**Hand-over after the visit to a metro survey contractor**

They scan tunnels at night and now push the scanner along by hand. They need a self-propelled rail trolley that carries a laser scanner at a steady pace and logs distance, track gauge and cant against the scanner's clock. They would take 30 a year for their crews.

**Track:** 1,435 mm nominal gauge, found between 1,415 and 1,490; 60 kg/m rail with a 73 mm head; cant to 120 mm; twist to 6 per mille; gradients to 3%. Level check rails leave a 41 mm flangeway. Nothing may connect the two rails electrically.

**Load:** their scanner weighs 4.2 kg and has a 3/8-16 thread. It sits on a survey tribrach with a 34 mm socket and a 5/8-11 thread. Allow 15 kg on the mount.

**Running:** 0.5 to 4 km/h, six hours on a charge. It must stop from either end of the machine, hold when power fails, and still be pushable when dead.

**Measuring:** gauge to 0.3 mm, cant to 0.5 mm, from 5 to 40 °C.

**Size:** at most 1,850 mm across the track and 650 mm along it, to fit their van. The scanner's mirror must be at least 750 mm above the rail, with nothing above 1,000 mm. They also want a low set-up under 550 mm. Two people lift it on and off, so 60 kg with scanner.

**Surroundings:** dripping water and brake dust. Crews carry hand tools only, and repairs happen in a plain depot workshop.

**Cost:** about €14,000 to build, without scanner.

We would build it as a general machinery firm does: our own machining, sheet-metal and welding shops, with outside suppliers for castings, forgings, extrusions, mouldings, printed parts, springs, heat treatment, grinding, coating and circuit boards.

The designer's answer:

### What the track asks

x runs across the track and heights are above the rail top. With 15 kg on the mount and a laptop I expect about 75 kg. On 3% that needs 75 × 9.81 × 0.03 = 22 N, plus about 10 N of rolling drag. On twisted track two wheels may briefly carry everything, 370 N each. Twist of 6 per mille over a 430 mm wheelbase is 2.6 mm at one wheel.

Force is modest. The hard parts are following both rails, measuring between them and keeping them insulated.

| Choice | Taken | Rejected, and why |
|---|---|---|
| Guidance | Plain wheels, side rollers | Flanged wheels: their play hides the gauge |
| Twist | One sprung corner | Hinged beam: puts a joint in the gauge measurement |
| Drive | Two wheels, a motor each | One motor, solid axle: at 300 m radius the rails differ by 1,500/300,000 = 0.5%, so the wheels scrub |
| Beam | Welded plate box | Casting: a large pattern to pay for at 30 a year |

### Following two rails

Two fixed rollers, 454 mm apart, locate the trolley on the left rail. A third rides on a ball-guided slide and follows the right rail. Each touches only on a 2 mm band, 14 to 16 mm below the rail top.

As the left rail is the reference, all gauge change appears at the right wheels. The 76 mm tread allows for it: at 1,490 mm it still has 13 mm on the flat of the head.

A gas spring pushes the slide out with 345 N at 1,435 mm and 307 N at 1,490. Cant pulls with 62 × 9.81 × 120/1,500 = 49 N, and I estimate tyre side grip at 105 to 160 N. With 15 kg aboard the two together may reach 250 N. A 200 N spring would give only 205 N at 1,490 mm, so this one is rated at 300 N. At 5 °C it loses about 5% and still gives 292 N there. The grip is still to be measured.

Under 345 N the push rod bends, and the roller gives by 345 × 93² × 133/(193,000 × 3,217) = 0.64 mm. Calibration over the whole range takes that out; the 5% lost in the cold changes it by 0.03 mm.

For setting down, a lever draws the slide in and a plunger latches it. With 368 N on a 66 mm crank and the hand at 190 mm, the pull is 368 × 66/190 = 128 N.

Should the trolley drift off the left rail, a catch roller on a bracket at the left end meets the outside of that rail's head after 16 mm, at any gauge. One end can then stray by 32 mm, which leaves about 50 mm of its tyre on the head. The slide's inner stop alone would catch the trolley after 28 mm at 1,435, but at 1,490 only after 83, with the left tyres off the rail head.

Off the rails the left end stands on two nylon skids. Skids under the right arms wouldn't follow the rail: at 1,490 mm they would hang 95 mm from it and strike a check rail. The right end is therefore set down on two loose nylon blocks, 56 mm high, one under each arm. Sawn from bar and not drawn in the model, they come with the trolley and are laid out before it is lifted off; without them it would come down on its gauge roller.

### Three fixed corners and one sprung

Three corners share one milled arm. The fourth rocks on a pin 48 mm along the track from its axle. Its 3.5° of travel gives 48 × sin 3.5° = 2.9 mm at the wheel. The three fixed wheels define the plane for the tilt sensor.

Inside, the tyres are recessed to a 3 mm wall between web and rim. A plain 5 mm wall would add 0.28 kg to each, or 1.1 kg in all. Taken as a ring 40 mm wide, squeezed between two forces of 370 N, the thin wall sees 6 × 370 × 58.5/(π × 40 × 3²) = 115 N/mm². Hardened 420 yields at over 1,000 and endures over 400 in reversal.

### Drive

At 4 km/h a 120 mm wheel turns at 177 rpm. A 15:1 gearbox puts the motor at 2,650 rpm, under its 3,000; 20:1 would need 3,540. Each driven wheel has 9 N m rated, or 150 N at the tread, against 32 N needed in all. The 200 W motors are therefore oversized. Wet grip sets the limit: half the weight at a friction of 0.1 gives 37 N.

At 18 N m peak, the axle's 14 mm stub, taken as an 11 mm round below its keyway, sees 16 × 18,000/(π × 11³) = 69 N/mm². The keyway's notch may treble the plain stub's 33 to 100; stainless 303 yields in shear at about 120.

The motors lie in line with the wheels, outside the beam. The beam's waist leaves 52 to 70 mm beside them for glands and cables. One drive holds speed and the other copies its torque, so they don't steer against the gauge spring.

### A beam that is also the housing

The box holds the battery, drives and slide. Lifted at both handles with 600 N each, the moment at mid-length is at most 600 × 0.77 = 462 N m. The narrow strips beside the top openings see 462,000 × 73.5/5,320,000 = 6.4 N/mm², where welded 6061 yields at about 105, so access and sealing set the section.

Aluminium keeps the weight down but grows: 0.0000235 × 1,380 = 0.032 mm per kelvin, or 1.1 mm from 5 to 40 °C. Steel would halve that and still need correcting. A thermistor in the beam lets the controller correct the gauge.

### Scanner height and heading

The mount joins the scanner's 3/8-16 thread to the tribrach's 34 mm socket, and a 5/8-11 screw holds the tribrach. A bolted column puts the mirror at 842 mm. Its platform also fits straight on the beam. Round and diamond pins keep the heading in both positions. The low position loses the column's control panel, so the trolley is then started and halted by radio.

### No metal between the rails

An acetal hub separates each tyre from its axle. The steel rollers run on ceramic balls, the catch roller is acetal and the skids nylon.

### Materials and processes

| Pieces | Material | Process | What it asks of the shape |
|---|---|---|---|
| Floor, walls, decks | Aluminium 5052-H32 | Laser; walls rolled | Flat sheet, one gentle radius |
| Top frame, cheeks, bulkheads, end plates | 6061-T6 | Laser, weld | Arm and column seats faced after welding |
| Column | 6061-T6 | Saw, mill, weld | Box section, plate ends |
| Arms, slide block, leg, catch bracket, platform | 6061-T6 | Mill | Few set-ups |
| Cartridges, hub cores, caps, scanner mount | 6061-T6 | Turn | Related seats in one chucking |
| Axles, push rod | Stainless 303 | Turn, grind | Ground running lengths |
| Tyres, rollers | Stainless 420 | Turn, harden, grind | Plain ground bands |
| Hubs | Acetal | Turn | Metal sleeves under screws |
| Control box, skids, cleats | PA12 | Powder printing | No mould to pay for |

Motors, gearboxes, bearings, ball guide, gas spring, sensors, tribrach and switches are bought.

### A shift's energy, and stopping

Standing loads take 18.5 W, drives about 42 W and the scanner 28 W. Fed throughout, the scanner cuts a 480 Wh battery to 432/88.5 = 4.9 h. I feed it for two hours and let its own 4.5 h battery finish. The mean is then 70 W, or 6.2 h on 90% of the pack.

A stop button at each end opens both channels of a safety relay. That drops the contactor and drive torque and sets the spring brakes. A hand lever under each motor releases its brake for pushing.

### Leads, assembly and service

Motor cables enter through sealed glands. Inside, long leads hang in saddles clear of the slide.

1. Weld the beam, face its seats and coat it.
2. Build the corners on the bench; bolt three on from outside and pin the sprung one.
3. Add motors, catch bracket, slide, electrics and battery tray.
4. Fit column and platform, then decks, battery and scanner.

The deck is in two halves that lift off with the column in place. The battery hatch has eight screws, so daily charging uses an outside socket.

### Check against the brief

| Target | Verdict |
|---|---|
| 1,850 × 650 mm | Met: 1,648 over the wheel caps, 550 along the track |
| Mirror 750, top 1,000, low 550 mm | Met: 842, 897 and 461 |
| 60 kg with scanner | Missed: the pieces add up to an estimated 61.7 kg without their leads. More than 1.7 kg must still come off, by smaller motors and gearboxes; what each saves has to be worked out |
| 15 kg on the mount | Met by the platform: 6 × 147 × 124/(4 × 130 × 12²) = 1.5 N/mm² against a yield of 240; the tribrach's maker must confirm its rating; guidance on full cant to be tested, as below |
| Gauge 1,415 to 1,490 mm | Met for travel: 1,410 to 1,500 |
| Cant 120 mm | To be tested: at 1,490 mm and 5 °C the spring gives 292 N against an estimated 250 with 15 kg aboard, but the tyres' grip has yet to be measured |
| Twist 6 per mille | Met: 2.9 mm against 2.6 |
| 41 mm flangeway | Met at any gauge by the gauge roller, which follows the right rail and reaches 36 mm from it. Not shown for the left skids: they reach 40 mm from the left rail, and the tolerances of print and screws must fit in the last 1 mm, or the blades be thinned |
| 3% gradient | Motors ample; wet grip to be tested |
| 0.5 to 4 km/h | Met: 330 to 2,650 motor rpm |
| Six hours | To be tested: 6.2 h estimated on level track. Climbing 3% adds at least 22 × 1.11 = 24 W, so your lines' gradients must be known before the battery is settled |
| Gauge 0.3, cant 0.5 mm | To be tested from 5 to 40 °C; the tilt sensor's 0.01° is 0.26 mm over 1,500, and its drift with temperature must be had from its maker and corrected |
| Log on the scanner's clock | Provided: an odometer with 377/5,000 = 0.075 mm a pulse, and a synchroniser that takes the scanner's mirror pulse; timing to be tested |
| Rails insulated | By layout; to be tested wet |
| Stop, hold, push when dead | Provided; brake hold to be tested on 3% |
| Drips and dust | Seals, drains and breather fitted; to be tested |
| Hand tools, plain depot | Units unscrew with hand tools; bearings and pins need a press. If your depot has none, which is still to be asked, ready-built spindles and rollers must be stocked |
| €14,000 | Not costed: parts and hours must be priced before release; served by laser-cut plate, one arm for three corners and bought drive units |

The trolley must be lifted over points, crossing gaps and raised check rails, and over boards that lie level against the outside of the left rail.

The smaller motors and gearboxes aren't yet in the model that follows. They hold up its release: without them it is too heavy for your two lifters.

design.py (build123d, millimetres) builds the pieces and their assembly, and ends with product, the parts list, where each made piece names the folder of its shop programs. Its other words: bodies: what moves as one, the first standing still; joins: how the copies of a body hold; joints: a tree, each at 0 in the pose drawn; stops: copies that meet at the end of a range; couples: gears, screws, belts and cables; springs: their two ends; cables: drawn only; order: each copy with the way it comes from, and how far; show: about six seconds of the product at work; stands: false if it is held, hung or bolted down; mounted: what a wall, door or bench holds; carries: the load of its use; yearly: how many are made in a year; spec: the ratings, loads, sizes and flows of such a product; drives: what moves each axis; tools: tool points with their payload; unit: two parts of one bought reducer or screw. Part 1 of 5:

FILE: design.py
"""Self-propelled tunnel scanning trolley. x runs across the track, y along it; heights are above the rail top."""

import math

from build123d import *


# ---- Track: 60 kg/m rail
GAUGE = 1435
RAIL_H, RAIL_HEAD, RAIL_FOOT, RAIL_L = 176, 73, 150, 1250

# ---- Threads and screw heads
PITCH = {3: 0.5, 4: 0.7, 5: 0.8, 6: 1.0, 8: 1.25, 12: 1.5, 16: 1.5}
CORE = {3: 2.5, 4: 3.3, 5: 4.2, 6: 5.0, 8: 6.8, 12: 10.5, 16: 14.5}
CLEAR = {3: 3.4, 4: 4.5, 5: 5.5, 6: 6.6, 8: 9.0}
SOCKET_HEAD = {3: 5.5, 4: 7, 5: 8.5, 6: 10, 8: 13}
BUTTON_HEAD = {3: 5.7, 4: 7.6, 5: 9.5, 6: 10.5}
BONDED_SEAL = {4: (7, 4.5, 1), 5: (9, 5.7, 1), 6: (11, 6.7, 1), 16: (24, 16.7, 1.5)}
HEX_KEY = {3: 2.5, 4: 3, 5: 4, 6: 5, 8: 6}
DOWEL, PIN_PLAY = 8, 0.03  # locating pins: their heads are this much under the reamed holes that are lifted off them

# ---- Beam: a welded box, waisted in plan
BEAM_END = 692  # half the length
WAIST, END_HALF = 108, 144  # half widths
STRAIGHT, CHEEK_X = 190, 614  # the sides are straight to here, then sweep out to the cheeks
SWEEP_R = ((CHEEK_X - STRAIGHT) ** 2 + (END_HALF - WAIST) ** 2) / (2 * (END_HALF - WAIST))
BEAM_BOTTOM, BEAM_TOP = 30, 162
FLOOR_T, WALL_T, FRAME_T, END_T, CHEEK_T, BULKHEAD_T = 3, 3, 8, 10, 12, 15
FLOOR_Z = BEAM_BOTTOM + FLOOR_T
WALL_H = BEAM_TOP - FRAME_T - FLOOR_Z
SWEEP_ANGLE = math.degrees(math.asin((CHEEK_X - STRAIGHT) / (SWEEP_R + WALL_T)))
FRAME_BEVEL, FRAME_PLATE = 5, 10  # the top frame is cut from thicker plate, and faced in the welded beam
BULKHEAD_X, BULKHEAD_WEB = 80, 120
BULKHEAD_FOOT = (194, 9)  # it stops short of the walls, so that water runs past it
DRAINS, DRAIN_HOLE = [(-665, 50), (665, 50)], 10  # in the floor
GLAND_Z, GLAND_THREAD, GLAND_HOLE = 125, 16, 16.2  # M16 glands and sockets
MOTOR_GLANDS = (-556, -520, 520, 556)  # x, near wall
ODOMETER_GLAND, CHARGE_SOCKET, BREATHER, RESET_BUTTON, SCANNER_SOCKET = -520, -400, -300, 260, 430  # x, far wall
PORT_X, PORT_Z = 93, 62  # socket plate on the near wall
PORT_PLATE, PORT_WINDOW, PORT_SCREW_PITCH = (166, 56, 2), (104, 42), 150
PORT_SOCKETS = [(26 * (k - 1.5), 11) for k in range(4)]
PORT_BLANKS = [(x, -z) for x, z in PORT_SOCKETS]
EARTH_SCREW = (338, 77)  # x and z on the near wall
CLINCH_HOLE, STANDOFF_HOLE = 6.4, 4.2

# ---- Deck
DECK_END, DECK_WAIST, DECK_END_HALF = 690, 91, 138
DECK_T, DECK_SEAM = 2, 1  # the deck is in two halves, which lift off with the column in place
DECK_Z = BEAM_TOP + DECK_T
RIM, SCREW_LAND = 16, 9.5  # from an opening to the deck's edge, and to its screws
REBATE, FOAM_T = (5, 2), 3  # round each opening; deck and hatch go down metal to metal and squeeze the foam by a third
OPENINGS = ((-668, -600), (-240, -120), (120, 668))  # x, in the top frame
BATTERY_X, BATTERY_OPENING, HATCH = -420, (300, 139), (330, 167)
STOP_BUTTONS, STOP_HOLE = ((-620, -5), (613, -45)), 22.3  # the standard 22 mm panel hole
ISOLATOR_AT, METER_AT, METER_HOLE = (628, 62), (-648, -100), (33, 19)
RADIO_AT, RADIO, RADIO_FEET, RADIO_END = (447, -3), (160, 90, 30), (130, 60), 8
DECK_GLAND, PUCK_AT = (345, -28), (400, -102)
JACK_THREAD, JACK_HOLE, JACK_L, JACK_NOTCH = 6.35, 6.5, 17, 14  # the SMA jack under the timing aerial, 1/4-36
CLEAT_AT, CLEAT, CLEAT_PITCH = ((-505, -1), (-380, -1), (-150, -1), (210, 1)), (36, 13, 10), 24  # x and side
LAPTOP_AT, LAPTOP, LID_LEAN = (-414, -76), (332, 226, 14), 27
MOUSE_AT, STICK, STICK_Y = (-150, 32), (28, 14, 7), 18
HANDLE_Z, HANDLE_SPAN, HANDLE_OUT, HANDLE_WEB = 140, 200, 78, 15


def half_width(x, waist=DECK_WAIST, end=DECK_END_HALF):
    """Half the width of a waisted outline at x."""
    run = min(max(abs(x) - STRAIGHT, 0), CHEEK_X - STRAIGHT)
    radius = ((CHEEK_X - STRAIGHT) ** 2 + (end - waist) ** 2) / (2 * (end - waist))
    return waist + radius - math.sqrt(radius**2 - run**2)


def grid(dx, dy, at=(0, 0)):
    """The four corners of a hole pattern."""
    return [(at[0] + sx * dx / 2, at[1] + sy * dy / 2) for sx in (-1, 1) for sy in (-1, 1)]


def pair(pitch):
    return [(-pitch / 2, 0), (pitch / 2, 0)]


def ring(d, count, start=45):
    """Holes on a pitch circle."""
    return [(d / 2 * math.cos(a), d / 2 * math.sin(a)) for a in (math.radians(start + 360 * k / count) for k in range(count))]


def on_rim(x, side):
    """The place of a screw along the deck's edge."""
    return x, side * round(half_width(x) - RIM + SCREW_LAND, 1)


def cleat_place(x, side):
    (x0, y0), (x1, y1) = (on_rim(x + s * CLEAT_PITCH / 2, side) for s in (-1, 1))
    return Pos(on_rim(x, side)) * Rot(Z=math.degrees(math.atan2(y1 - y0, x1 - x0)))


RIM_SCREW_XS, END_SCREW_PITCH, CORNER_SCREW_PITCH, HATCH_SCREW_PITCH = (60, 180, 320, 460, 590), 90, 230, 110
DECK_SCREWS = [on_rim(sx * x, sy) for x in RIM_SCREW_XS for sx in (-1, 1) for sy in (-1, 1)] + [
    spot for a, b in OPENINGS for spot in grid(b - a + 2 * SCREW_LAND, END_SCREW_PITCH, ((a + b) / 2, 0))] + grid(2 * (OPENINGS[-1][1] + SCREW_LAND), CORNER_SCREW_PITCH)
HATCH_SCREWS = grid(BATTERY_OPENING[0] + 2 * SCREW_LAND, END_SCREW_PITCH, (BATTERY_X, 0)) + grid(HATCH_SCREW_PITCH, BATTERY_OPENING[1] + 2 * SCREW_LAND, (BATTERY_X, 0))
CLEATS = [cleat_place(x, side) for x, side in CLEAT_AT]
CLEAT_SCREWS = [tuple((place * Pos(s * CLEAT_PITCH / 2, 0)).position)[:2] for place in CLEATS for s in (-1, 1)]
RADIO_SCREWS = grid(*RADIO_FEET, RADIO_AT)

# ---- Arms. Their origin is on the axle; y points to the beam
WHEELBASE, WHEEL_D = 430, 120
AXLE_Z = WHEEL_D / 2
ARM_W, ARM_NOSE, ARM_CHIN, ARM_EDGE = 78, 42, 12, 1
ARM_BACK, ARM_TOP = WHEELBASE / 2 - END_HALF, BEAM_TOP - AXLE_Z
ARM_X = BEAM_END - ARM_W / 2
ARM_BORE, FACE_HOLES = 50, ring(70, 4)  # the 60 mm servo gearbox face: 50 pilot, four holes on a 70 circle
ARM_BOLTS, ARM_DOWELS = [(-13, 32), (13, 32)], [(0, -8), (0, 72)]  # x and z
ARM_BOLT_L, BOLT_SINK = 110, 14  # the bolts go in from the nose, and end flush with the inside of the cheek
ARM_BOLT_SEAT = ARM_NOSE + ARM_BACK + CHEEK_T - ARM_BOLT_L
ARM_POCKET, ARM_POCKET_AT = (62, 52, 36, 9), (0, 32)  # wide, high, deep, corner
FACE_THREAD, BOLT_THREAD, BAR_THREAD = 14, 21, 12  # depths

# ---- The far right arm rocks on a pin, so that twisted track lifts neither a driven wheel nor the odometer's
PIVOT, PIVOT_D, PIVOT_PIN = (48, ARM_POCKET_AT[1]), 10, 75  # y and z on the arm
PIVOT_BUSH = (12, 7, 18, 1)  # outside, long, flange and its thickness
PIVOT_BLOCK = (ARM_POCKET[0] - 2 * PIVOT_BUSH[3] - 0.2, 40, 34)
PIVOT_OUT, PIVOT_SCREWS, PIVOT_SEAT = ARM_BACK - PIVOT[0], grid(40, 24), 13
ROCK_GAP, ROCK_RANGE = 4, (-3.6, 3.5)  # behind the arm: 3 up or down at the wheel, which is a twist of 7 per mille
ARM_SPRING = (2.2, 18, 9, 50)  # wire, outside, coils, free: with the corner's own weight it carries that wheel's share, 130 N
ARM_SPRING_AT, ARM_SPRING_L, ARM_SPRING_HOLE = (0, 72), 32, 19

# ---- Wheel unit. z runs outward along the axle from the arm's outer face
BEARING = (20, 42, 12)  # 6004
BEARING_ZS = (-6, 30)
AXLE_SEAT, SEAT_RELIEF = BEARING[0] + 0.01, (19.4, 2)  # k6
BEARING_END = BEARING_ZS[1] + BEARING[2]
CARTRIDGE_BACK, CARTRIDGE_FRONT, CARTRIDGE_FLANGE, CARTRIDGE_NOSE = -12, 50, (82, 8), 54
SEAL = (25, 35, 7)
SEAL_LEAD = (0.6, 1.5)  # deep and long: the seal's lip rides up it on to the axle's land
BORE_GROOVE, AXLE_GROOVE = (44.5, 1.85), (19, 1.3)  # DIN 472 and DIN 471
STUB_D, STUB_Z = 14, (-29, -11)
HUB_Z, AXLE_END, AXLE_THREAD = (53, 89), 114, 16
HUB_KEY, STUB_KEY = (6, 25, 3.5, 70.5), (5, 16, 3, -20.5)  # DIN 6885: wide, long, deep in the shaft, middle
HUB_FLANGE_D, HUB_BACK, HUB_SPIGOT, HUB_RECESS, HUB_WEB = 114, 16, 84, 60, (62, 74)
HUB_CORE_D, HUB_CORE_FLANGE, HUB_KEYWAY, HUB_SCREWS = 32, 58, 12.8, ring(46, 4)
TYRE_Z, TYRE_BORE, TYRE_WEB = (32, 108), 110, 10
TYRE_RECESS = (114, 12)  # its diameter, and the rim that it leaves for the cap
TYRE_SCREWS, TYRE_SLEEVE, TYRE_SINK = ring(100, 6, 0), (8, 5.3, 12), 10
TYRE_SEAT = TYRE_Z[0] - TYRE_SLEEVE[2]  # the screws' heads are sunk, and pass the guide bar's nose
CAP_D, CAP_H, CAP_SPIGOT, CAP_WALL = 114, 24, 9, 3
CORD, CORD_ROOM, CAP_ROOM = 2, 1.5, 1.75  # O-rings: the seat's is squeezed by a quarter, a cap's by an eighth
CAP_GROOVE = (TYRE_BORE - 2 * CAP_ROOM, 2.7, -4)  # floor, wide, middle
CAP_NOTCH = 2.5  # two notches beside the tyre take a screwdriver
SPACER_D = 26
COUPLING_HUB, COUPLING_GAP = 18, 14
GEARBOX_L, ADAPTER_T, MOTOR_L, MOTOR_W, RATIO = 58, 16, 165, 60, 15
ADAPTER_Z = -ARM_W - GEARBOX_L - ADAPTER_T
ADAPTER_BORE, ADAPTER_RECESS, ADAPTER_SINK, ADAPTER_SCREWS = 30, 3.5, 8, ring(41, 4, 0)
STRAP_Z = 133  # behind the motor's face
COVER_D, COVER_T, COVER_PILOT = 82, 8, 4
ENCODER_PILOT, ENCODER_SINK, ENCODER_SCREWS = 36, 7.5, ring(48, 3, 0)

# ---- Side rollers
FLANGEWAY = 41
ROLLER_D, ROLLER_H, ROLLER_BEARING = 36, 22, (10, 26, 8)  # on two 6000 bearings
GAUGE_BAND, ROLLER_WAIST, ROLLER_FLANK = (-16, -14), 30, 5  # it touches only at the gauge point; its 31 degree flanks clear a side-worn rail
ROLLER_X = (GAUGE - ROLLER_D) / 2
CATCH_D, CATCH_PIN, CATCH_GAP = 14, (8, 25), 16  # it stands outside the left rail's head, and catches the trolley at any gauge
CATCH_X = GAUGE / 2 + RAIL_HEAD + CATCH_GAP + CATCH_D / 2
BRACKET_W, BRACKET_T, BRACKET_WEB, BRACKET_REACH = 32, 12, 15, TYRE_Z[1] + CAP_H  # the catch's bracket ends flush with the wheel caps
BRACKET_ZS, BRACKET_SCREWS = (24, 80), [(y, 60) for y, _ in pair(18)]  # its underside over the rail and its top; y and z on the end plate
ROLLER_SLEEVE, ROLLER_PIN, ROLLER_NECK = (14, 10.2), 25, 22
BAR_X, BAR_W, BAR_T, BAR_Y = (563, 707), 36, 14, -12  # BAR_Y: from the axle toward the beam
BAR_Z = AXLE_Z - ARM_NOSE - BAR_T
BAR_SCREW_XS, BAR_SINK = (-13, 13), 7  # each side of the arm's middle
BAR_DOWEL = (6, 8)  # between the screws: across, and deep in the arm
BAR_SLOT = (592, 40, 16)  # middle, long, wide

# ---- Skids: off the rails it stands on one under each left arm and on loose blocks, 56 high, under the right ones, with every roller's pin 10 clear of the ground
SKID_Y, SKID_L, SKID_T, SKID_SOLE = 36, 44, 12, (28, -38)  # from the axle toward the beam; long; thick; the sole's length and height
SKID_X = GAUGE / 2 - (FLANGEWAY - 1) - ARM_X  # the blade's inner face: it runs in the left rail's flangeway
SKID_H, SKID_TAIL, SKID_SCREWS, SKID_THREAD = AXLE_Z - ARM_NOSE - SKID_SOLE[1], -22, pair(26), 10

# ---- Gauge slide, in the right half of the beam
GAUGE_RANGE, ROD_Z, ROD_D, ROD_X = (-25, 65), 78, 16, (557, 767)
OVER_TRAVEL = 3  # the lever draws the slide this far past the place where the latch holds it
SLIDE_RANGE = (GAUGE_RANGE[0] - OVER_TRAVEL, GAUGE_RANGE[1])
BED_X, BED_Y, BED_T = (370, 674), (-42, 20), 8
BED_Z = FLOOR_Z + BED_T
BED_SCREWS = [(400, 0), (510, 45), (582, 45), (546, -28), (655, -28)]
GUIDE_X, GUIDE_L, GUIDE_H, GUIDE_PITCH = 570, 200, 16, 40  # size 15 miniature ball guide
GUIDE_SCREWS = [(GUIDE_X + GUIDE_PITCH * (k - 2), 0) for k in range(5)]
CARRIAGE_X, CARRIAGE_SPAN, CARRIAGE_W, CARRIAGE_SCREWS = 580, 58, 32, grid(20, 25)  # the outer of two carriages
BLOCK_X, BLOCK_W, BLOCK_TOP, BLOCK_SINK, BLOCK_LIP, BLOCK_VENT = (502, 602), 40, 94, 20.5, 2, 12
BLOCK_Z = BED_Z + GUIDE_H
BACK_WING, FRONT_WING = (14, 54), (16, -68)  # thick, and the y that it reaches
# A damped gas spring: 300 N run out, 345 N at 1435, 368 N drawn in. A cant of 120 pulls with 49 N, and the tyres' side grip is 105 N and more
GAS_SPRING, GAS_TUBE, GAS_ROD, GAS_END, GAS_BALL, GAS_RISE = 265, (15, 130), (6, 125), 16, 8, 9
GAS_L, GAS_Y, GAS_SEAT = GAS_SPRING - 3 - GAUGE_RANGE[1], -32, ROD_Z - GAS_RISE
GAS_X = BLOCK_X[1] - FRONT_WING[0] / 2
ANCHOR_X, ANCHOR_T, ANCHOR_W, ANCHOR_EAR, ANCHOR_PITCH = GAS_X - GAS_L, 15, 20, (52, 9), 38
ANCHOR_SCREWS = [(ANCHOR_X + s * ANCHOR_PITCH / 2, GAS_Y) for s in (-1, 1)]
SENSOR_X, SENSOR_Y, SENSOR_Z, SENSOR_ROD, SENSOR_COUPLING = (368, 528), -58, 62, (194, 10), (12, 18)
SENSOR_FEET_X = 480
SENSOR_SCREWS = grid(70, 28, (SENSOR_FEET_X, SENSOR_Y))
BUFFER_L, BUFFER_IN, BUFFER_OUT = 15, (GAS_Y, SENSOR_Z), (0, 46)  # y and z on the end plate
WIPER_D = 22
LEG_W, LEG_TOP, LEG_HEEL = 28, 98, BEAM_END + BUFFER_L - SLIDE_RANGE[0]
LEG_SLIT, LEG_SCREW_Z, LEG_SCREW_PITCH, LEG_SINK = 1.5, ROD_Z + 12.5, 16, 5.5  # two screws draw the leg's slit head tight on the rod
ROD_PINS = (CARRIAGE_X, (LEG_HEEL + ROD_X[1]) / 2)  # x of the cross pins in block and leg
LEG_SCREWS = [(ROD_PINS[1] + x, LEG_SCREW_Z) for x, _ in pair(LEG_SCREW_PITCH)]
LATCH, LATCH_Y, LATCH_Z, LATCH_SCREW_PITCH, LATCH_SINK = (50, 40, 19), LEG_W / 2 + 2, 58, 26, 29.5  # long, high and thick, beside the leg
LATCH_X, LATCH_PIN, LATCH_SLOT = BEAM_END + 38, 6, (7, 6)  # a finger passes all round the knob; the slot in the leg is this wide and deep

# ---- Cocking lever, behind the far wall: lifted with about 130 N, its crank draws the slide in for the latch
CRANK_R, CRANK_SWING, CRANK_Y, CRANK_T, CRANK_HUB, CRANK_TIP = 66, 47, 57, 12, 28, 18  # it swings to each side of plumb
CRANK_PIN, CRANK_STOP = 5, (6, 30)  # the cross pin; the stop pin and its radius
LEVER_D, LEVER_Y, LEVER_L, LEVER_BEND, LEVER_DROOP, GROMMET_HOLE = 14, 175, 240, 28, 15, 20
LEVER_X, LEVER_Z = BLOCK_X[0] + BACK_WING[0] + SLIDE_RANGE[0] + CATCH_D / 2 + CRANK_R * math.sin(math.radians(CRANK_SWING)), GLAND_Z
LEVER_BUSH, COLLAR, GRIP = (16, 12, 22, 1), (25, 12), (20, 100)
PEDESTAL, PEDESTAL_EAR, PEDESTAL_PITCH, PEDESTAL_WINDOW = (66, 100, 24), (104, 10), 89, (10, 71)
PEDESTAL_Y = CRANK_Y + CRANK_T + LEVER_BUSH[3] + 0.1
PEDESTAL_SCREWS = [(LEVER_X + s * PEDESTAL_PITCH / 2, PEDESTAL_Y + PEDESTAL[2] / 2) for s in (-1, 1)]
BED_LOBES = ((SENSOR_FEET_X, 92, -80), (LEVER_X, PEDESTAL_EAR[0], 95))  # middle, long, and the y that it reaches

# ---- Column
COLUMN, COLUMN_WALL, COLUMN_R = (130, 100), 4, 6
FOOT, HEAD = (190, 150, 10), (142, 150, 10)
COLUMN_Z = (BEAM_TOP + FOOT[2], 588)
PLATFORM, PLATFORM_EDGE, PLATFORM_HOLE = (146, 150, 12), 1.5, 16.5  # clears the tribrach's 5/8-11 screw
PLATFORM_Z = COLUMN_Z[1] + HEAD[2]
FOOT_SCREWS, FOOT_DOWELS = grid(2 * BULKHEAD_X, 96), [(-BULKHEAD_X, 0), (BULKHEAD_X, 0)]
PLATFORM_SCREWS = grid(124, 128)  # in the column's head, and in the beam for the low position
PLATFORM_DOWELS, TRIBRACH_PINS = [(0, -62), (0, 62)], [(-30, 0), (30, 0)]  # they keep the scanner's heading in both positions
SEAT_OPENING, HEAD_OPENING = (90, 64), 50
SEAT_RING, SEAT_GROOVE = (138, 142, 7), 3  # the O-ring under the foot or the low platform goes round the platform's threads
WINDOW, WINDOW_ZS, WINDOW_R = 70, (362, 508), 8
SIDE_WINDOW = (60, 275, 565)  # wide, from, to
BACK_WINDOW, DRAIN = (78, 405, 565), (24, COLUMN_Z[0] - 18, COLUMN_Z[0] + 6)
COLUMN_SOCKET = (22, 435)  # x and z
BOX, BOX_Z, BOX_WALL, BOX_R = (110, 92, 66), 272, 3, 8
BOX_SCREWS, DRIVER_HOLE, BOX_WAY = grid(52, 56), 9, 24  # the gland passes through the column and seals on the box's back
PANEL, PANEL_SCREWS = (94, 74, 2), grid(84, 64)
PANEL_SEAT = BOX[2] - PANEL[2] - 1
PANEL_LAND, PANEL_SEAL = 10, 4  # the panel goes down on four corner lands, and squeezes a foam gasket that passes inside them by a third
PANEL_BUTTONS, PANEL_LAMPS = [(-31, 12), (-31, -14)], [(-10, 23), (10, 23), (30, 23)]
PANEL_METER, PANEL_METER_HOLE = (12, -9), (45, 26)
TRIBRACH_Z, TRIBRACH_H, TRIBRACH_R = PLATFORM_Z + PLATFORM[2], 50, 56
MOUNT_D, MOUNT_H, MOUNT_SPIGOT, MOUNT_BORE, MOUNT_WEB, MOUNT_HOLE = 84, 35, (34, 20), 22, 12, 10  # DIN 18719 spigot; 3/8-16 screw
MOUNT_PIN, MOUNT_KEY, KEY_PIN, KEY_HEAD = (25, 0), (-24, 0), (5, 8), 6  # pins key the scanner to the mount and the mount to the tribrach: across, deep and standing out
TRIBRACH_CLAMP_Z, MOUNT_SEAT, MOUNT_LOCK, MOUNT_DRAW = 35, 8, 3, 0.3  # the clamp screw's cone enters a seat that lies a little higher, and draws the mount down
SCANNER_Z, SCANNER_FOOT, SCANNER = TRIBRACH_Z + TRIBRACH_H + MOUNT_H, 15, (100, 230, 183)
MIRROR_Z, MIRROR_SLOT = 132, 56  # above the body's underside
SCANNER_BEVEL, CARD_SLOT, CARD_Z, POWER_BUTTON = (9, 16), (5, 26), 118, (26, 36)

# ---- Electrics on the beam's floor
BATTERY, BATTERY_ROOM, POST_D, TRAY_T, TRAY_R = (250, 130, 80), 2, 12, 2, 2  # foam takes up this room at each side, and a pack that is 1 under or over
LINER, POST_SLEEVE_L = (200, 15), 60
TRAY = (286, BATTERY[1] + 2 * (BATTERY_ROOM + TRAY_T), 22)
BATTERY_POSTS = [(BATTERY_X + s * (BATTERY[0] / 2 + BATTERY_ROOM + POST_D / 2), 0) for s in (-1, 1)]
BATTERY_STRAP, STRAP_PITCH = (110, 20, 24, 2), 70  # long, wide, high, thick
CLAMP, PAD, PAD_PITCH = (286, 30, 8), (40, 30, 5), 200
POST_H = BATTERY[2] + 3.5  # the pads are squeezed by 30%
DRIVE, DRIVES, DRIVE_FEET = (110, 70, 34), [(-180, -38), (310, -40)], (90, 50)
CONVERTER, CONVERTERS, CONVERTER_FEET, CONVERTER_PLUGS = (90, 28, 30), [(295, 28), (295, 60)], 70, 60
CONTACTOR, CONTACTOR_AT, CONTACTOR_FEET = (44, 44, 50), (-215, 45), 30
FUSE, FUSE_AT, FUSE_FEET, FUSE_PLUGS, FUSE_WAYS = (62, 36, 20), (-155, 56), 30, 36, {"main": -12, "meters": 0, "charge": 12}
RELAY, RELAY_AT, RELAY_FEET = (90, 24, 70), (405, 62), 70
RELAY_PLUGS = {"controller": -36, "contactor": -18, "drives": 0, "stops": 18, "reset": 36}
TERMINALS, TERMINALS_AT, TERMINAL_FEET, TERMINAL_PITCH = (64, 28, 22), (-155, 22), 44, 9
TILT, TILT_SCREWS, TILT_PAD = (64, 40, 24), grid(52, 24), (2 * BULKHEAD_X - BULKHEAD_T, 44, 8)  # it lies level, under the column
THERMISTOR_AT, THERMISTOR_HEAD, THERMISTOR_STUD = (39, -8), (7, 7), 6  # it takes the beam's temperature in the tilt pad; across the flats and high
SADDLE, SADDLE_WAY = (20, 26, 10), (20, 6)  # cable saddles, under the frame's rim and under the right deck
RIM_SADDLES, RIM_LANE, DECK_SADDLES, DECK_LANE = (-425, -290, -220, 150), 90, (300, 400, 490, 575), -3
BOARD_T, STANDOFF_L = 1.6, 12
BOARD_Z = BEAM_BOTTOM + STANDOFF_L
CONTROLLER, CONTROLLER_AT = (110, 80), (185, 30)
SYNCHRONISER, SYNCHRONISER_AT = (100, 50), (185, -44)
CONTROLLER_HOLES, SYNCHRONISER_HOLES = (grid(w - 10, h - 10) for w, h in (CONTROLLER, SYNCHRONISER))
BOARD_POSTS = [(at[0] + x, at[1] + y) for at, holes in ((CONTROLLER_AT, CONTROLLER_HOLES), (SYNCHRONISER_AT, SYNCHRONISER_HOLES)) for x, y in holes]
CONTROLLER_PLUGS = {"supply": (36, 33), "stop": (18, 33), "left drive": (-4, 33), "odometer": (-29, 33), "panel": (-48, 12), "tilt": (-48, -14),
                    "synchroniser": (-22, -33), "radio": (2, -33), "right drive": (28, -33), "gauge": (48, -8), "battery": (-38, 20), "feed": (48, -21),
                    "thermistor": (-37, -33)}
SYNCHRONISER_PLUGS = {"controller": (-16, 19), "aerial": (14, 19), "ports": (-44, 0), "scanner": (44, 0)}
UNIT_SCREWS = [p for at in DRIVES for p in grid(*DRIVE_FEET, at)] + [
    (x + s * pitch / 2, y) for (x, y), pitch in (*((at, CONVERTER_FEET) for at in CONVERTERS), (CONTACTOR_AT, CONTACTOR_FEET), (FUSE_AT, FUSE_FEET),
                                                 (RELAY_AT, RELAY_FEET), (TERMINALS_AT, TERMINAL_FEET)) for s in (-1, 1)]

UP = (Align.CENTER, Align.CENTER, Align.MIN)
DOWN = (Align.CENTER, Align.CENTER, Align.MAX)
CUT = Mode.SUBTRACT


# ================================================================ Features that many pieces share

def holes(plane, spots, d, depth):
    """Plain holes that go down into a plane."""
    with Locations(plane), Locations(*spots):
        Cylinder(d / 2, depth, align=DOWN, mode=CUT)


def tapped(plane, spots, d, depth):
    """Blind threads, drilled three pitches deeper."""
    holes(plane, spots, d, depth)
    holes(plane, spots, CORE[d], depth + 3 * PITCH[d])


def level(z):
    return Plane.XY.offset(z)


def under(z):
    """A face that looks down; its x is the piece's and its y is turned round."""
    return Plane((0, 0, z), x_dir=(1, 0, 0), z_dir=(0, 0, -1))


def section(*points):
    """Half the section of a round piece, from (diameter, z) corners."""
    with BuildSketch(Plane.XZ) as half:
        Polygon(*[(d / 2, z) for d, z in points], align=None)
    return half.sketch


def slab(width, height, z=0, radius=0, at=(0, 0)):
    """A rectangle with round corners at a height."""
    with BuildSketch(level(z)) as flat, Locations(at):
        RectangleRounded(width, height, radius) if radius else Rectangle(width, height)
    return flat.sketch


def hexagon(flats, z=0):
    with BuildSketch(level(z)) as flat:
        RegularPolygon(flats / 2, 6, major_radius=False)
    return flat.sketch


def eared_outline(ears, wide, high, radius):
    """An upright on a wider foot, blended into it."""
    with BuildSketch() as front:
        Rectangle(*ears, align=(Align.CENTER, Align.MIN))
        Rectangle(wide, high, align=(Align.CENTER, Align.MIN))
        fillet(front.vertices().filter_by(lambda v: abs(v.Y - ears[1]) < 0.01 and abs(v.X) < ears[0] / 2 - 1), radius)
    return front.sketch


def plan(waist, end, length, corner=0):
    """The waisted outline of the beam and its deck."""
    with BuildSketch() as outline:
        with BuildLine():
            for s in (1, -1):
                Line((-STRAIGHT, s * waist), (STRAIGHT, s * waist))
                Polyline((s * CHEEK_X, end), (s * length, end), (s * length, -end), (s * CHEEK_X, -end))
                for way in (1, -1):
                    TangentArc((way * STRAIGHT, s * waist), (way * CHEEK_X, s * end), tangent=(way, 0))
        make_face()
        if corner:
            fillet(outline.vertices().filter_by(lambda v: abs(v.X) > length - 1), corner)
    return outline.sketch


def openings():
    """The ways into the beam, from left to right."""
    inner = plan(DECK_WAIST - RIM, DECK_END_HALF - RIM, BEAM_END)
    with BuildSketch() as ways:
        for a, b in OPENINGS:
            with Locations(((a + b) / 2, 0)):
                Rectangle(b - a, 2 * END_HALF)
        add(inner, mode=Mode.INTERSECT)
        fillet(ways.vertices().filter_by(lambda v: any(abs(v.X - x) < 0.01 for pair in OPENINGS for x in pair)), 6)
        with Locations((BATTERY_X, 0)):
            RectangleRounded(*BATTERY_OPENING, 4)
    return ways.faces().sort_by(Axis.X)


def rebate(opening):
    with BuildSketch() as outline:
        add(opening)
        offset(amount=REBATE[0])
    return outline.sketch


def seat_ring(more=0):
    """The middle line of the seat's O-ring, or a line beside it."""
    return slab(SEAT_RING[0] + 2 * more, SEAT_RING[1] + 2 * more, radius=SEAT_RING[2] + more)


def wall_plane(x, z):
    """The outer face of the wall on the -y side at x: its z looks out, its y up."""
    turn = math.copysign(math.asin(max(abs(x) - STRAIGHT, 0) / SWEEP_R), x)
    return Plane((x, -half_width(x, WAIST, END_HALF), z), x_dir=(math.cos(turn), -math.sin(turn), 0), z_dir=(-math.sin(turn), -math.cos(turn), 0))


# ================================================================ Beam

def make_floor():
    with BuildPart() as floor:
        extrude(plan(WAIST, END_HALF, BEAM_END), FLOOR_T, dir=(0, 0, 1))
        for spots, d in ((UNIT_SCREWS, CLEAR[4]), (BED_SCREWS, CLEAR[5]), (BATTERY_POSTS, CLEAR[6]), (BOARD_POSTS, STANDOFF_HOLE), (DRAINS, DRAIN_HOLE)):
            holes(level(FLOOR_T), spots, d, FLOOR_T)
    return floor.part


def side_wall(round_holes):
    """A rolled side wall, standing on z = 0 on the -y side."""
    with BuildPart() as wall:
        with BuildSketch():
            with BuildLine():
                for radius in (SWEEP_R, SWEEP_R + WALL_T):
                    y = radius - SWEEP_R - WAIST
                    Line((-STRAIGHT, y), (STRAIGHT, y))
                    for s in (-1, 1):
                        CenterArc((s * STRAIGHT, -WAIST - SWEEP_R), radius, 90, -s * SWEEP_ANGLE)
                for s in (-1, 1):
                    end = Vector(0, 1).rotate(Axis.Z, -s * SWEEP_ANGLE)
                    Line(*[Vector(s * STRAIGHT, -WAIST - SWEEP_R) + end * r for r in (SWEEP_R, SWEEP_R + WALL_T)])
            make_face()
        extrude(amount=WALL_H, dir=(0, 0, 1))
        for x, d in round_holes:
            holes(wall_plane(x, GLAND_Z - FLOOR_Z).offset(1), [(0, 0)], d, WALL_T + 2)
    return wall.part


NEAR_WALL_HOLES = [(x, GLAND_HOLE) for x in MOTOR_GLANDS]
CLINCH_NUTS = [(PORT_X + s * PORT_SCREW_PITCH / 2, PORT_Z) for s in (-1, 1)] + [EARTH_SCREW]


def make_near_wall():
    with BuildPart() as wall:
        add(side_wall(NEAR_WALL_HOLES))
        with BuildSketch(wall_plane(PORT_X, PORT_Z - FLOOR_Z)):
            RectangleRounded(*PORT_WINDOW, 4)
        extrude(amount=-WALL_T, mode=CUT)
        for x, z in CLINCH_NUTS:
            holes(wall_plane(x, z - FLOOR_Z).offset(1), [(0, 0)], CLINCH_HOLE, WALL_T + 2)
    return wall.part


FAR_FITTINGS = (ODOMETER_GLAND, CHARGE_SOCKET, BREATHER, RESET_BUTTON, SCANNER_SOCKET)
FAR_WALL_HOLES = [*[(-x, GLAND_HOLE) for x in FAR_FITTINGS], (-LEVER_X, GROMMET_HOLE)]  # this wall is fitted end for end


def make_far_wall():
    return side_wall(FAR_WALL_HOLES)


def make_top_frame():
    with BuildPart() as frame:
        extrude(plan(WAIST, END_HALF, BEAM_END), FRAME_T, dir=(0, 0, 1))
        sides = frame.edges().group_by(Axis.Z)[-1].filter_by(lambda e: abs(e.center().X) < BEAM_END - 1)
        chamfer(sides, FRAME_BEVEL)
        for opening in openings():
            extrude(opening, FRAME_T, dir=(0, 0, 1), mode=CUT)
            extrude(Pos(Z=FRAME_T) * rebate(opening), REBATE[1], dir=(0, 0, -1), mode=CUT)
        with BuildSketch(level(FRAME_T)):
            add(seat_ring(SEAT_GROOVE / 2))
            add(seat_ring(-SEAT_GROOVE / 2), mode=CUT)
        extrude(amount=-CORD_ROOM, mode=CUT)
        extrude(slab(*SEAT_OPENING, radius=10), FRAME_T, mode=CUT)
        for spots, d in ((DECK_SCREWS + HATCH_SCREWS + CLEAT_SCREWS, 4), (PLATFORM_SCREWS, 6), ([PUCK_AT], JACK_HOLE), (FOOT_SCREWS, CLEAR[8]), (FOOT_DOWELS + PLATFORM_DOWELS, DOWEL)):
            holes(level(FRAME_T), spots, d, FRAME_T)
    return frame.part


BULKHEAD_TOP = Plane((0, WALL_H, BULKHEAD_T / 2), x_dir=(1, 0, 0), z_dir=(0, 1, 0))
BULKHEAD_THREADS = [(y, 0) for x, y in FOOT_SCREWS if x > 0]


def make_bulkhead():
    # Welded all round to the top frame, it carries the column's screws in blind threads; the cables pass at its sides
    with BuildPart() as bulkhead:
        extrude(eared_outline(BULKHEAD_FOOT, BULKHEAD_WEB, WALL_H, 8), BULKHEAD_T)
        extrude(slab(64, 44, radius=10, at=(0, 83)), BULKHEAD_T, mode=CUT)
        tapped(BULKHEAD_TOP, BULKHEAD_THREADS, 8, BOLT_THREAD)
    return bulkhead.part


TILT_PAD_THREADS = [*TILT_SCREWS, THERMISTOR_AT]


def make_tilt_pad():
    # Lies on the floor and is welded to both bulkheads
    with BuildPart() as pad:
        extrude(slab(*TILT_PAD[:2]), TILT_PAD[2])
        holes(level(TILT_PAD[2]), TILT_PAD_THREADS, 4, TILT_PAD[2])
    return pad.part


def on_cheek(spots):
    """An arm's holes as they lie in a cheek, whose origin is under the arm's middle."""
    return [(x, z + AXLE_Z - FLOOR_Z) for x, z in spots]


CHEEK_PIVOT = on_cheek([(x, z + PIVOT[1]) for x, z in PIVOT_SCREWS])


def cheek_plate(*patterns):
    """The seat of an arm is its top, which is faced in the welded beam."""
    with BuildPart() as cheek:
        extrude(slab(BEAM_END - CHEEK_X, WALL_H, at=(0, WALL_H / 2)), CHEEK_T)
        for spots, d in patterns:
            holes(level(CHEEK_T), spots, d, CHEEK_T)
    return cheek.part


def make_cheek():
    return cheek_plate((on_cheek(ARM_BOLTS), 8), (on_cheek(ARM_DOWELS), DOWEL))


def make_pivot_cheek():
    return cheek_plate((CHEEK_PIVOT, 6))


def on_end(spots):
    return [(y, z - FLOOR_Z) for y, z in spots]


HANDLE_SCREWS = [(s * HANDLE_SPAN / 2, HANDLE_Z) for s in (-1, 1)]
LATCH_SCREWS = [(LATCH_Y + LATCH[2] / 2, LATCH_Z + z) for z, _ in pair(LATCH_SCREW_PITCH)]


def end_plate(*patterns):
    with BuildPart() as plate:
        extrude(slab(2 * (END_HALF - CHEEK_T), WALL_H, at=(0, WALL_H / 2)), END_T)
        for spots, d in ((HANDLE_SCREWS, 8), *patterns):
            holes(level(END_T), on_end(spots), d, END_T)
    return plate.part


def make_left_end_plate():
    return end_plate((BRACKET_SCREWS, 6))


def make_right_end_plate():
    return end_plate(([(0, ROD_Z)], WIPER_D), ([BUFFER_IN, BUFFER_OUT], 4), (LATCH_SCREWS, 5))


def deck_half(side):
    with BuildPart() as deck:
        extrude(plan(DECK_WAIST, DECK_END_HALF, DECK_END, 4), DECK_T, dir=(0, 0, 1))
        extrude(slab(FOOT[0] + 2, FOOT[1] + 2, radius=9), DECK_T, mode=CUT)
        holes(level(DECK_T), DECK_SCREWS + CLEAT_SCREWS, CLEAR[4], DECK_T)
        holes(level(DECK_T), STOP_BUTTONS, STOP_HOLE, DECK_T)
        split(bisect_by=Plane((side * DECK_SEAM / 2, 0, 0), z_dir=(side, 0, 0)))
    return deck.part


def make_left_deck():
    with BuildPart() as deck:
        add(deck_half(-1))
        extrude(slab(HATCH[0] + 1, HATCH[1] + 1, radius=6.5, at=(BATTERY_X, 0)), DECK_T, mode=CUT)
        extrude(slab(*METER_HOLE, at=METER_AT), DECK_T, mode=CUT)
    return deck.part


def make_right_deck():
    with BuildPart() as deck:
        add(deck_half(1))
        with BuildSketch(), Locations((PUCK_AT[0], PUCK_AT[1] - JACK_NOTCH / 2)):
            SlotCenterToCenter(JACK_NOTCH, JACK_NOTCH, rotation=90)  # the deck lifts off past the aerial's jack
        extrude(amount=DECK_T, mode=CUT)
        for spots, d in (([ISOLATOR_AT], STOP_HOLE), ([DECK_GLAND], GLAND_HOLE), (RADIO_SCREWS, CLEAR[4])):
            holes(level(DECK_T), spots, d, DECK_T)
    return deck.part


def make_hatch():
    with BuildPart() as hatch:
        extrude(slab(*HATCH, radius=6), DECK_T)
        holes(level(DECK_T), [(x - BATTERY_X, y) for x, y in HATCH_SCREWS], CLEAR[4], DECK_T)
    return hatch.part


def make_cleat():
    """A low bridge at the deck's edge, which takes a strap or a lead."""
    with BuildPart() as cleat:
        extrude(slab(*CLEAT[:2], radius=4), CLEAT[2])
        fillet(cleat.edges().group_by(Axis.Z)[-1], 1.5)
        Box(12, CLEAT[1], 4, align=UP, mode=CUT)
        holes(level(CLEAT[2]), [(s * CLEAT_PITCH / 2, 0) for s in (-1, 1)], CLEAR[4], CLEAT[2])
    return cleat.part


def make_socket_plate():
    length, height, thick = PORT_PLATE
    with BuildPart() as plate:
        extrude(slab(length, height, radius=10), thick)
        holes(level(thick), PORT_SOCKETS + PORT_BLANKS, 8.2, thick)  # M8 sensor sockets
        holes(level(thick), [(s * PORT_SCREW_PITCH / 2, 0) for s in (-1, 1)], CLEAR[5], thick)
    return plate.part


# ================================================================ Arms and wheels

ARM_FACES = [Plane((s * ARM_W / 2, 0, 0), x_dir=(0, 1, 0), z_dir=(s, 0, 0)) for s in (1, -1)]
ARM_SEAT = Plane((0, ARM_BACK, 0), x_dir=(-1, 0, 0), z_dir=(0, 1, 0))
ARM_FRONT = Plane.XZ.offset(ARM_NOSE)
SKID_HOLES = [(x, -SKID_Y) for x, _ in SKID_SCREWS]


def arm_outline(back):
    with BuildSketch() as side:
        Polygon((back, -ARM_NOSE), (back, ARM_TOP), (-ARM_NOSE, ARM_NOSE), (-ARM_NOSE, ARM_CHIN - ARM_NOSE), (ARM_CHIN - ARM_NOSE, -ARM_NOSE), align=None)
        fillet(side.vertices(), 3)
    return side.sketch


def arm_body(back):
    """Both faces take a cartridge, a gearbox or a cover."""
    wide, high, deep, corner = ARM_POCKET
    with BuildPart() as arm:
        extrude(Plane.YZ * arm_outline(back), ARM_W / 2, both=True)
        holes(ARM_FACES[0], [(0, 0)], ARM_BORE, ARM_W)
        chamfer(arm.edges().filter_by(lambda e: abs(abs(e.center().X) - ARM_W / 2) < 0.01), ARM_EDGE)
        for face in ARM_FACES:
            tapped(face, FACE_HOLES, 5, FACE_THREAD)
        with BuildSketch(ARM_SEAT), Locations(ARM_POCKET_AT):
            RectangleRounded(wide, high, corner)
        extrude(amount=-deep, mode=CUT)
    return arm.part


def make_arm():
    """One piece for the three fixed corners; on the right the holes under it stay empty."""
    with BuildPart() as arm:
        add(arm_body(ARM_BACK))
        tapped(under(-ARM_NOSE), [(x, -BAR_Y) for x in BAR_SCREW_XS], 6, BAR_THREAD)
        holes(under(-ARM_NOSE), [(0, -BAR_Y)], *BAR_DOWEL)
        tapped(under(-ARM_NOSE), SKID_HOLES, 5, SKID_THREAD)
        holes(ARM_FRONT, ARM_BOLTS, CLEAR[8], ARM_NOSE + ARM_BACK)
        holes(ARM_FRONT, ARM_BOLTS, BOLT_SINK, ARM_BOLT_SEAT)
        holes(ARM_SEAT, ARM_DOWELS, DOWEL, DOWEL)
    return arm.part


def make_sprung_arm():
    # Its back meets the beam at each end of its travel
    with BuildPart() as arm:
        add(arm_body(ARM_BACK - ROCK_GAP))
        holes(ARM_FACES[0], [PIVOT], PIVOT_BUSH[0], ARM_W)
        holes(ARM_SEAT, [ARM_SPRING_AT], ARM_SPRING_HOLE, ARM_SPRING_L)
        holes(ARM_FRONT, [(0, PIVOT[1])], DRIVER_HOLE, ARM_NOSE + PIVOT[0])  # the way to the pin's set screw
    return arm.part


PIVOT_END = Plane((PIVOT_BLOCK[0] / 2, 0, PIVOT_OUT), x_dir=(0, 1, 0), z_dir=(1, 0, 0))


def make_pivot_block():
    # Screwed to the cheek at z = 0; the sprung arm's pocket goes over it
    wide, high, deep = PIVOT_BLOCK
    with BuildPart() as block:
        extrude(slab(wide, high, radius=5), deep)
        holes(PIVOT_END, [(0, 0)], PIVOT_D, wide)
        holes(level(deep), PIVOT_SCREWS, CLEAR[6], deep)
        holes(level(deep), PIVOT_SCREWS, 11, deep - PIVOT_SEAT)
        holes(level(deep), [(0, 0)], 6, deep - PIVOT_OUT)  # the pin's set screw
    return block.part


def coil_spring(wire, outer, length):
    with BuildPart() as spring:
        Cylinder(outer / 2, length, align=UP)
        Cylinder(outer / 2 - wire, length, align=UP, mode=CUT)
    return spring.part


def make_arm_spring():
    return coil_spring(*ARM_SPRING[:2], ARM_SPRING_L)


def make_cartridge():
    """Holds both bearings and the seal in one bore; its pilot enters the arm."""
    (flange, thick), back, front, clip = CARTRIDGE_FLANGE, CARTRIDGE_BACK, CARTRIDGE_FRONT, BEARING_ZS[0]
    pilot, seat, (groove, slot) = ARM_BORE - 0.02, BEARING[1] + 0.01, BORE_GROOVE  # the seat is H7: the standing outer rings slide in
    with BuildPart() as cartridge:
        revolve(section((seat + 1, back), (pilot - 2, back), (pilot, back + 1), (pilot, 0), (flange, 0), (flange, thick - 1), (flange - 2, thick), (CARTRIDGE_NOSE, thick),
                        (CARTRIDGE_NOSE, front - 1), (CARTRIDGE_NOSE - 2, front), (SEAL[1] + 1, front), (SEAL[1], front - 0.5), (SEAL[1], BEARING_END), (seat, BEARING_END),
                        (seat, clip), (groove, clip), (groove, clip - slot), (seat, clip - slot), (seat, back + 0.5)), Axis.Z)
        holes(level(thick), FACE_HOLES, CLEAR[5], thick)
    return cartridge.part


def key_seat(d, key):
    """Where a parallel key lies on a shaft of diameter d along z: on the +x side, at the keyway's floor."""
    return Plane((d / 2 - key[2], 0, key[3]), x_dir=(0, 0, 1), z_dir=(1, 0, 0))


def make_axle():
    d, clip, (groove, slot), (low, high) = BEARING[0], BEARING_ZS[0], AXLE_GROOVE, HUB_Z
    seat, (relief, run_out) = AXLE_SEAT, SEAT_RELIEF
    shoulder = high - 1  # the nut's washer bears on the hub's core, clear of this step
    with BuildPart() as axle:
        revolve(section((0, STUB_Z[0] + 3), (3.5, STUB_Z[0]), (STUB_D - 1, STUB_Z[0]), (STUB_D, STUB_Z[0] + 0.5), (STUB_D, STUB_Z[1]), (d - 1, STUB_Z[1]), (seat, STUB_Z[1] + 0.5),
                        (seat, clip - slot), (groove, clip - slot), (groove, clip), (seat, clip), (seat, BEARING_END - run_out), (relief, BEARING_END - run_out),
                        (relief, BEARING_END), (SEAL[0] - 1, BEARING_END), (SEAL[0], BEARING_END + 1),
                        (SEAL[0], low - SEAL_LEAD[1]), (SEAL[0] - 2 * SEAL_LEAD[0], low), (d, low),
                        (d, shoulder - 0.5), (d - 1, shoulder), (AXLE_THREAD - 2.4, shoulder), (AXLE_THREAD - 2.4, shoulder + 3), (AXLE_THREAD, shoulder + 3),
                        (AXLE_THREAD, AXLE_END - 1), (AXLE_THREAD - 2, AXLE_END), (0, AXLE_END)), Axis.Z)
        for shaft, key in ((d, HUB_KEY), (STUB_D, STUB_KEY)):
            with BuildSketch(key_seat(shaft, key)):
                SlotOverall(key[1], key[0])
            extrude(amount=key[2], mode=CUT)
    return axle.part


SPACER_L = BEARING_ZS[1] - BEARING_ZS[0] - BEARING[2]


def make_bearing_spacer():
    with BuildPart() as spacer:
        Cylinder(SPACER_D / 2, SPACER_L, align=UP)
        holes(level(SPACER_L), [(0, 0)], BEARING[0] + 0.2, SPACER_L)
    return spacer.part


def make_hub_core():
    """Takes the key, and the nut clamps it against the axle's shoulder, metal to metal."""
    d, (low, high), seat, pilot = BEARING[0], HUB_Z, HUB_WEB[0], HUB_CORE_D - 0.04
    with BuildPart() as core:
        revolve(section((d + 1, low), (HUB_CORE_FLANGE - 1, low), (HUB_CORE_FLANGE, low + 0.5), (HUB_CORE_FLANGE, seat - 1), (HUB_CORE_FLANGE - 2, seat), (pilot, seat),
                        (pilot, high - 0.5), (pilot - 1, high), (d, high), (d, low + 0.5)), Axis.Z)
        extrude(slab(HUB_KEYWAY, HUB_KEY[0], low, at=(HUB_KEYWAY / 2, 0)), high - low, mode=CUT)
        holes(level(seat), HUB_SCREWS, 5, seat - low)
    return core.part


def make_hub():
    """Acetal, so that no metal joins tyre and axle and the track circuits stay open. Its screws all clamp through metal sleeves."""
    (low, high), spigot = HUB_WEB, HUB_SPIGOT - 0.1
    with BuildPart() as hub:
        revolve(section((HUB_RECESS + 2, HUB_BACK), (HUB_FLANGE_D - 2, HUB_BACK), (HUB_FLANGE_D, HUB_BACK + 1), (HUB_FLANGE_D, TYRE_Z[0]), (spigot, TYRE_Z[0]),
                        (spigot, high - 1), (spigot - 2, high), (HUB_CORE_D, high), (HUB_CORE_D, low + 1), (HUB_CORE_D + 2, low), (HUB_RECESS, low), (HUB_RECESS, HUB_BACK + 1)), Axis.Z)
        holes(level(TYRE_Z[0]), TYRE_SCREWS, TYRE_SLEEVE[0], TYRE_Z[0] - HUB_BACK)
        holes(level(TYRE_SEAT), TYRE_SCREWS, TYRE_SINK, TYRE_SEAT - HUB_BACK)
        holes(level(high), HUB_SCREWS, TYRE_SLEEVE[0], high - low)
    return hub.part


def make_tyre():
    (low, high), (recess, rim) = TYRE_Z, TYRE_RECESS
    with BuildPart() as tyre:
        revolve(section((HUB_SPIGOT + 1, low), (WHEEL_D - 3, low), (WHEEL_D, low + 1.5), (WHEEL_D, high - 1.5), (WHEEL_D - 3, high), (TYRE_BORE + 1, high), (TYRE_BORE, high - 0.5),
                        (TYRE_BORE, high - rim), (recess, high - rim - 2), (recess, low + TYRE_WEB + 3),
                        (TYRE_BORE, low + TYRE_WEB + 1), (TYRE_BORE - 2, low + TYRE_WEB), (HUB_SPIGOT, low + TYRE_WEB), (HUB_SPIGOT, low + 0.5)), Axis.Z)
        holes(level(low + TYRE_WEB), TYRE_SCREWS, 5, TYRE_WEB)
    return tyre.part

def make_wheel_cap():
    """An O-ring seals it and holds it in the tyre; it comes off with about 70 N, or is prised at a notch. z = 0 is the tyre's outer face."""
    spigot, bore, (floor, wide, middle) = TYRE_BORE - 0.15, TYRE_BORE - 8, CAP_GROOVE
    low, high = middle - wide / 2, middle + wide / 2
    with BuildPart() as cap:
        revolve(section((bore, -CAP_SPIGOT), (spigot - 1, -CAP_SPIGOT), (spigot, 1 - CAP_SPIGOT), (spigot, low), (floor, low), (floor, high), (spigot, high), (spigot, 0),
                        (CAP_D, 0), (CAP_D, CAP_H - 3), (CAP_D - 6, CAP_H), (0, CAP_H), (0, CAP_H - CAP_WALL), (bore - 4, CAP_H - CAP_WALL), (bore, CAP_H - CAP_WALL - 2)), Axis.Z)
        with PolarLocations(TYRE_BORE / 2, 2, 90):
            Box(CAP_D - TYRE_BORE, CAP_D / 2, CAP_NOTCH, align=(Align.MIN, Align.CENTER, Align.MIN), mode=CUT)
    return cap.part


def make_motor_adapter():
    """z = 0 meets the motor: a 50 pilot and four M4 on a 70 circle."""
    with BuildPart() as adapter:
        extrude(slab(MOTOR_W, MOTOR_W, radius=4), ADAPTER_T)
        holes(under(0), [(0, 0)], ARM_BORE, ADAPTER_RECESS)
        holes(under(0), [(0, 0)], ADAPTER_BORE, ADAPTER_T)
        holes(under(0), ADAPTER_SCREWS, 7.5, ADAPTER_SINK)
        holes(under(0), ADAPTER_SCREWS, CLEAR[4], ADAPTER_T)
        holes(under(0), FACE_HOLES, 4, ADAPTER_T)
    return adapter.part


def make_arm_cover():
    # Shuts the right idler's arm
    pilot = ARM_BORE - 0.04
    with BuildPart() as cover:
        revolve(section((0, -COVER_PILOT), (pilot - 1, -COVER_PILOT), (pilot, 0.5 - COVER_PILOT), (pilot, 0), (COVER_D, 0), (COVER_D, COVER_T - 1), (COVER_D - 2, COVER_T), (0, COVER_T)), Axis.Z)
        holes(level(COVER_T), FACE_HOLES, CLEAR[5], COVER_T)
    return cover.part


def make_encoder_flange():
    # The cover, bored for the 36 mm pilot of a 58 mm encoder
    with BuildPart() as flange:
        add(make_arm_cover())
        holes(level(COVER_T), [(0, 0)], ENCODER_PILOT, COVER_T + COVER_PILOT)
        holes(under(-COVER_PILOT), ENCODER_SCREWS, CLEAR[3], COVER_T + COVER_PILOT)
        holes(under(-COVER_PILOT), ENCODER_SCREWS, 6, ENCODER_SINK)
    return flange.part


BAR_ROLLER = (ROLLER_X - ARM_X, 0)
BAR_SCREWS = [(x, 0) for x in BAR_SCREW_XS]


def make_guide_bar():
    """Under each left arm; the origin lies under the arm's middle and x points to the rail."""
    middle, long, wide = BAR_SLOT
    with BuildPart() as bar:
        with BuildSketch():
            with Locations((sum(BAR_X) / 2 - ARM_X, 0)):
                RectangleRounded(BAR_X[1] - BAR_X[0], BAR_W, 8)
            with Locations((middle - ARM_X, 0)):
                SlotOverall(long, wide, mode=CUT)
        extrude(amount=BAR_T)
        for spots, d in (([BAR_ROLLER], 8), ([(0, 0)], BAR_DOWEL[0]), (BAR_SCREWS, CLEAR[6])):
            holes(under(0), spots, d, BAR_T)
        holes(under(0), BAR_SCREWS, 11, BAR_SINK)
    return bar.part


def make_skid():
    """Nylon, so that it insulates. z = 0 lies under the arm and x points to the rail; the blade's ends are ramped."""
    with BuildPart() as skid:
        with BuildSketch(Plane.XZ) as angle:
            Polygon((SKID_TAIL, 0), (SKID_TAIL, -SKID_T), (SKID_X, -SKID_T), (SKID_X, -SKID_H), (SKID_X + SKID_T, -SKID_H), (SKID_X + SKID_T, 0), align=None)
            fillet(angle.vertices().sort_by_distance((SKID_X, -SKID_T, 0))[0], 5)
            fillet(angle.vertices().group_by(Axis.Y)[0], 2)
        extrude(amount=SKID_L / 2, both=True)
        ends = [(SKID_L / 2, 0), (SKID_L / 2, -2 * SKID_T), (SKID_SOLE[0] / 2, -SKID_H)]
        with BuildSketch(Plane.YZ) as blade:
            Polygon(*ends, *[(-y, z) for y, z in reversed(ends)], align=None)
            fillet(blade.vertices().group_by(Axis.Y)[0], 6)
        extrude(amount=ARM_W / 2, both=True, mode=Mode.INTERSECT)
        holes(level(0), SKID_SCREWS, TYRE_SLEEVE[0], SKID_T)
    return skid.part


ROLLER_SEAT, ROLLER_BAND = ROLLER_BEARING[1] - 0.01, [z - (BAR_Z - ROLLER_PIN) for z in GAUGE_BAND]  # the seats are M7: the outer rings turn
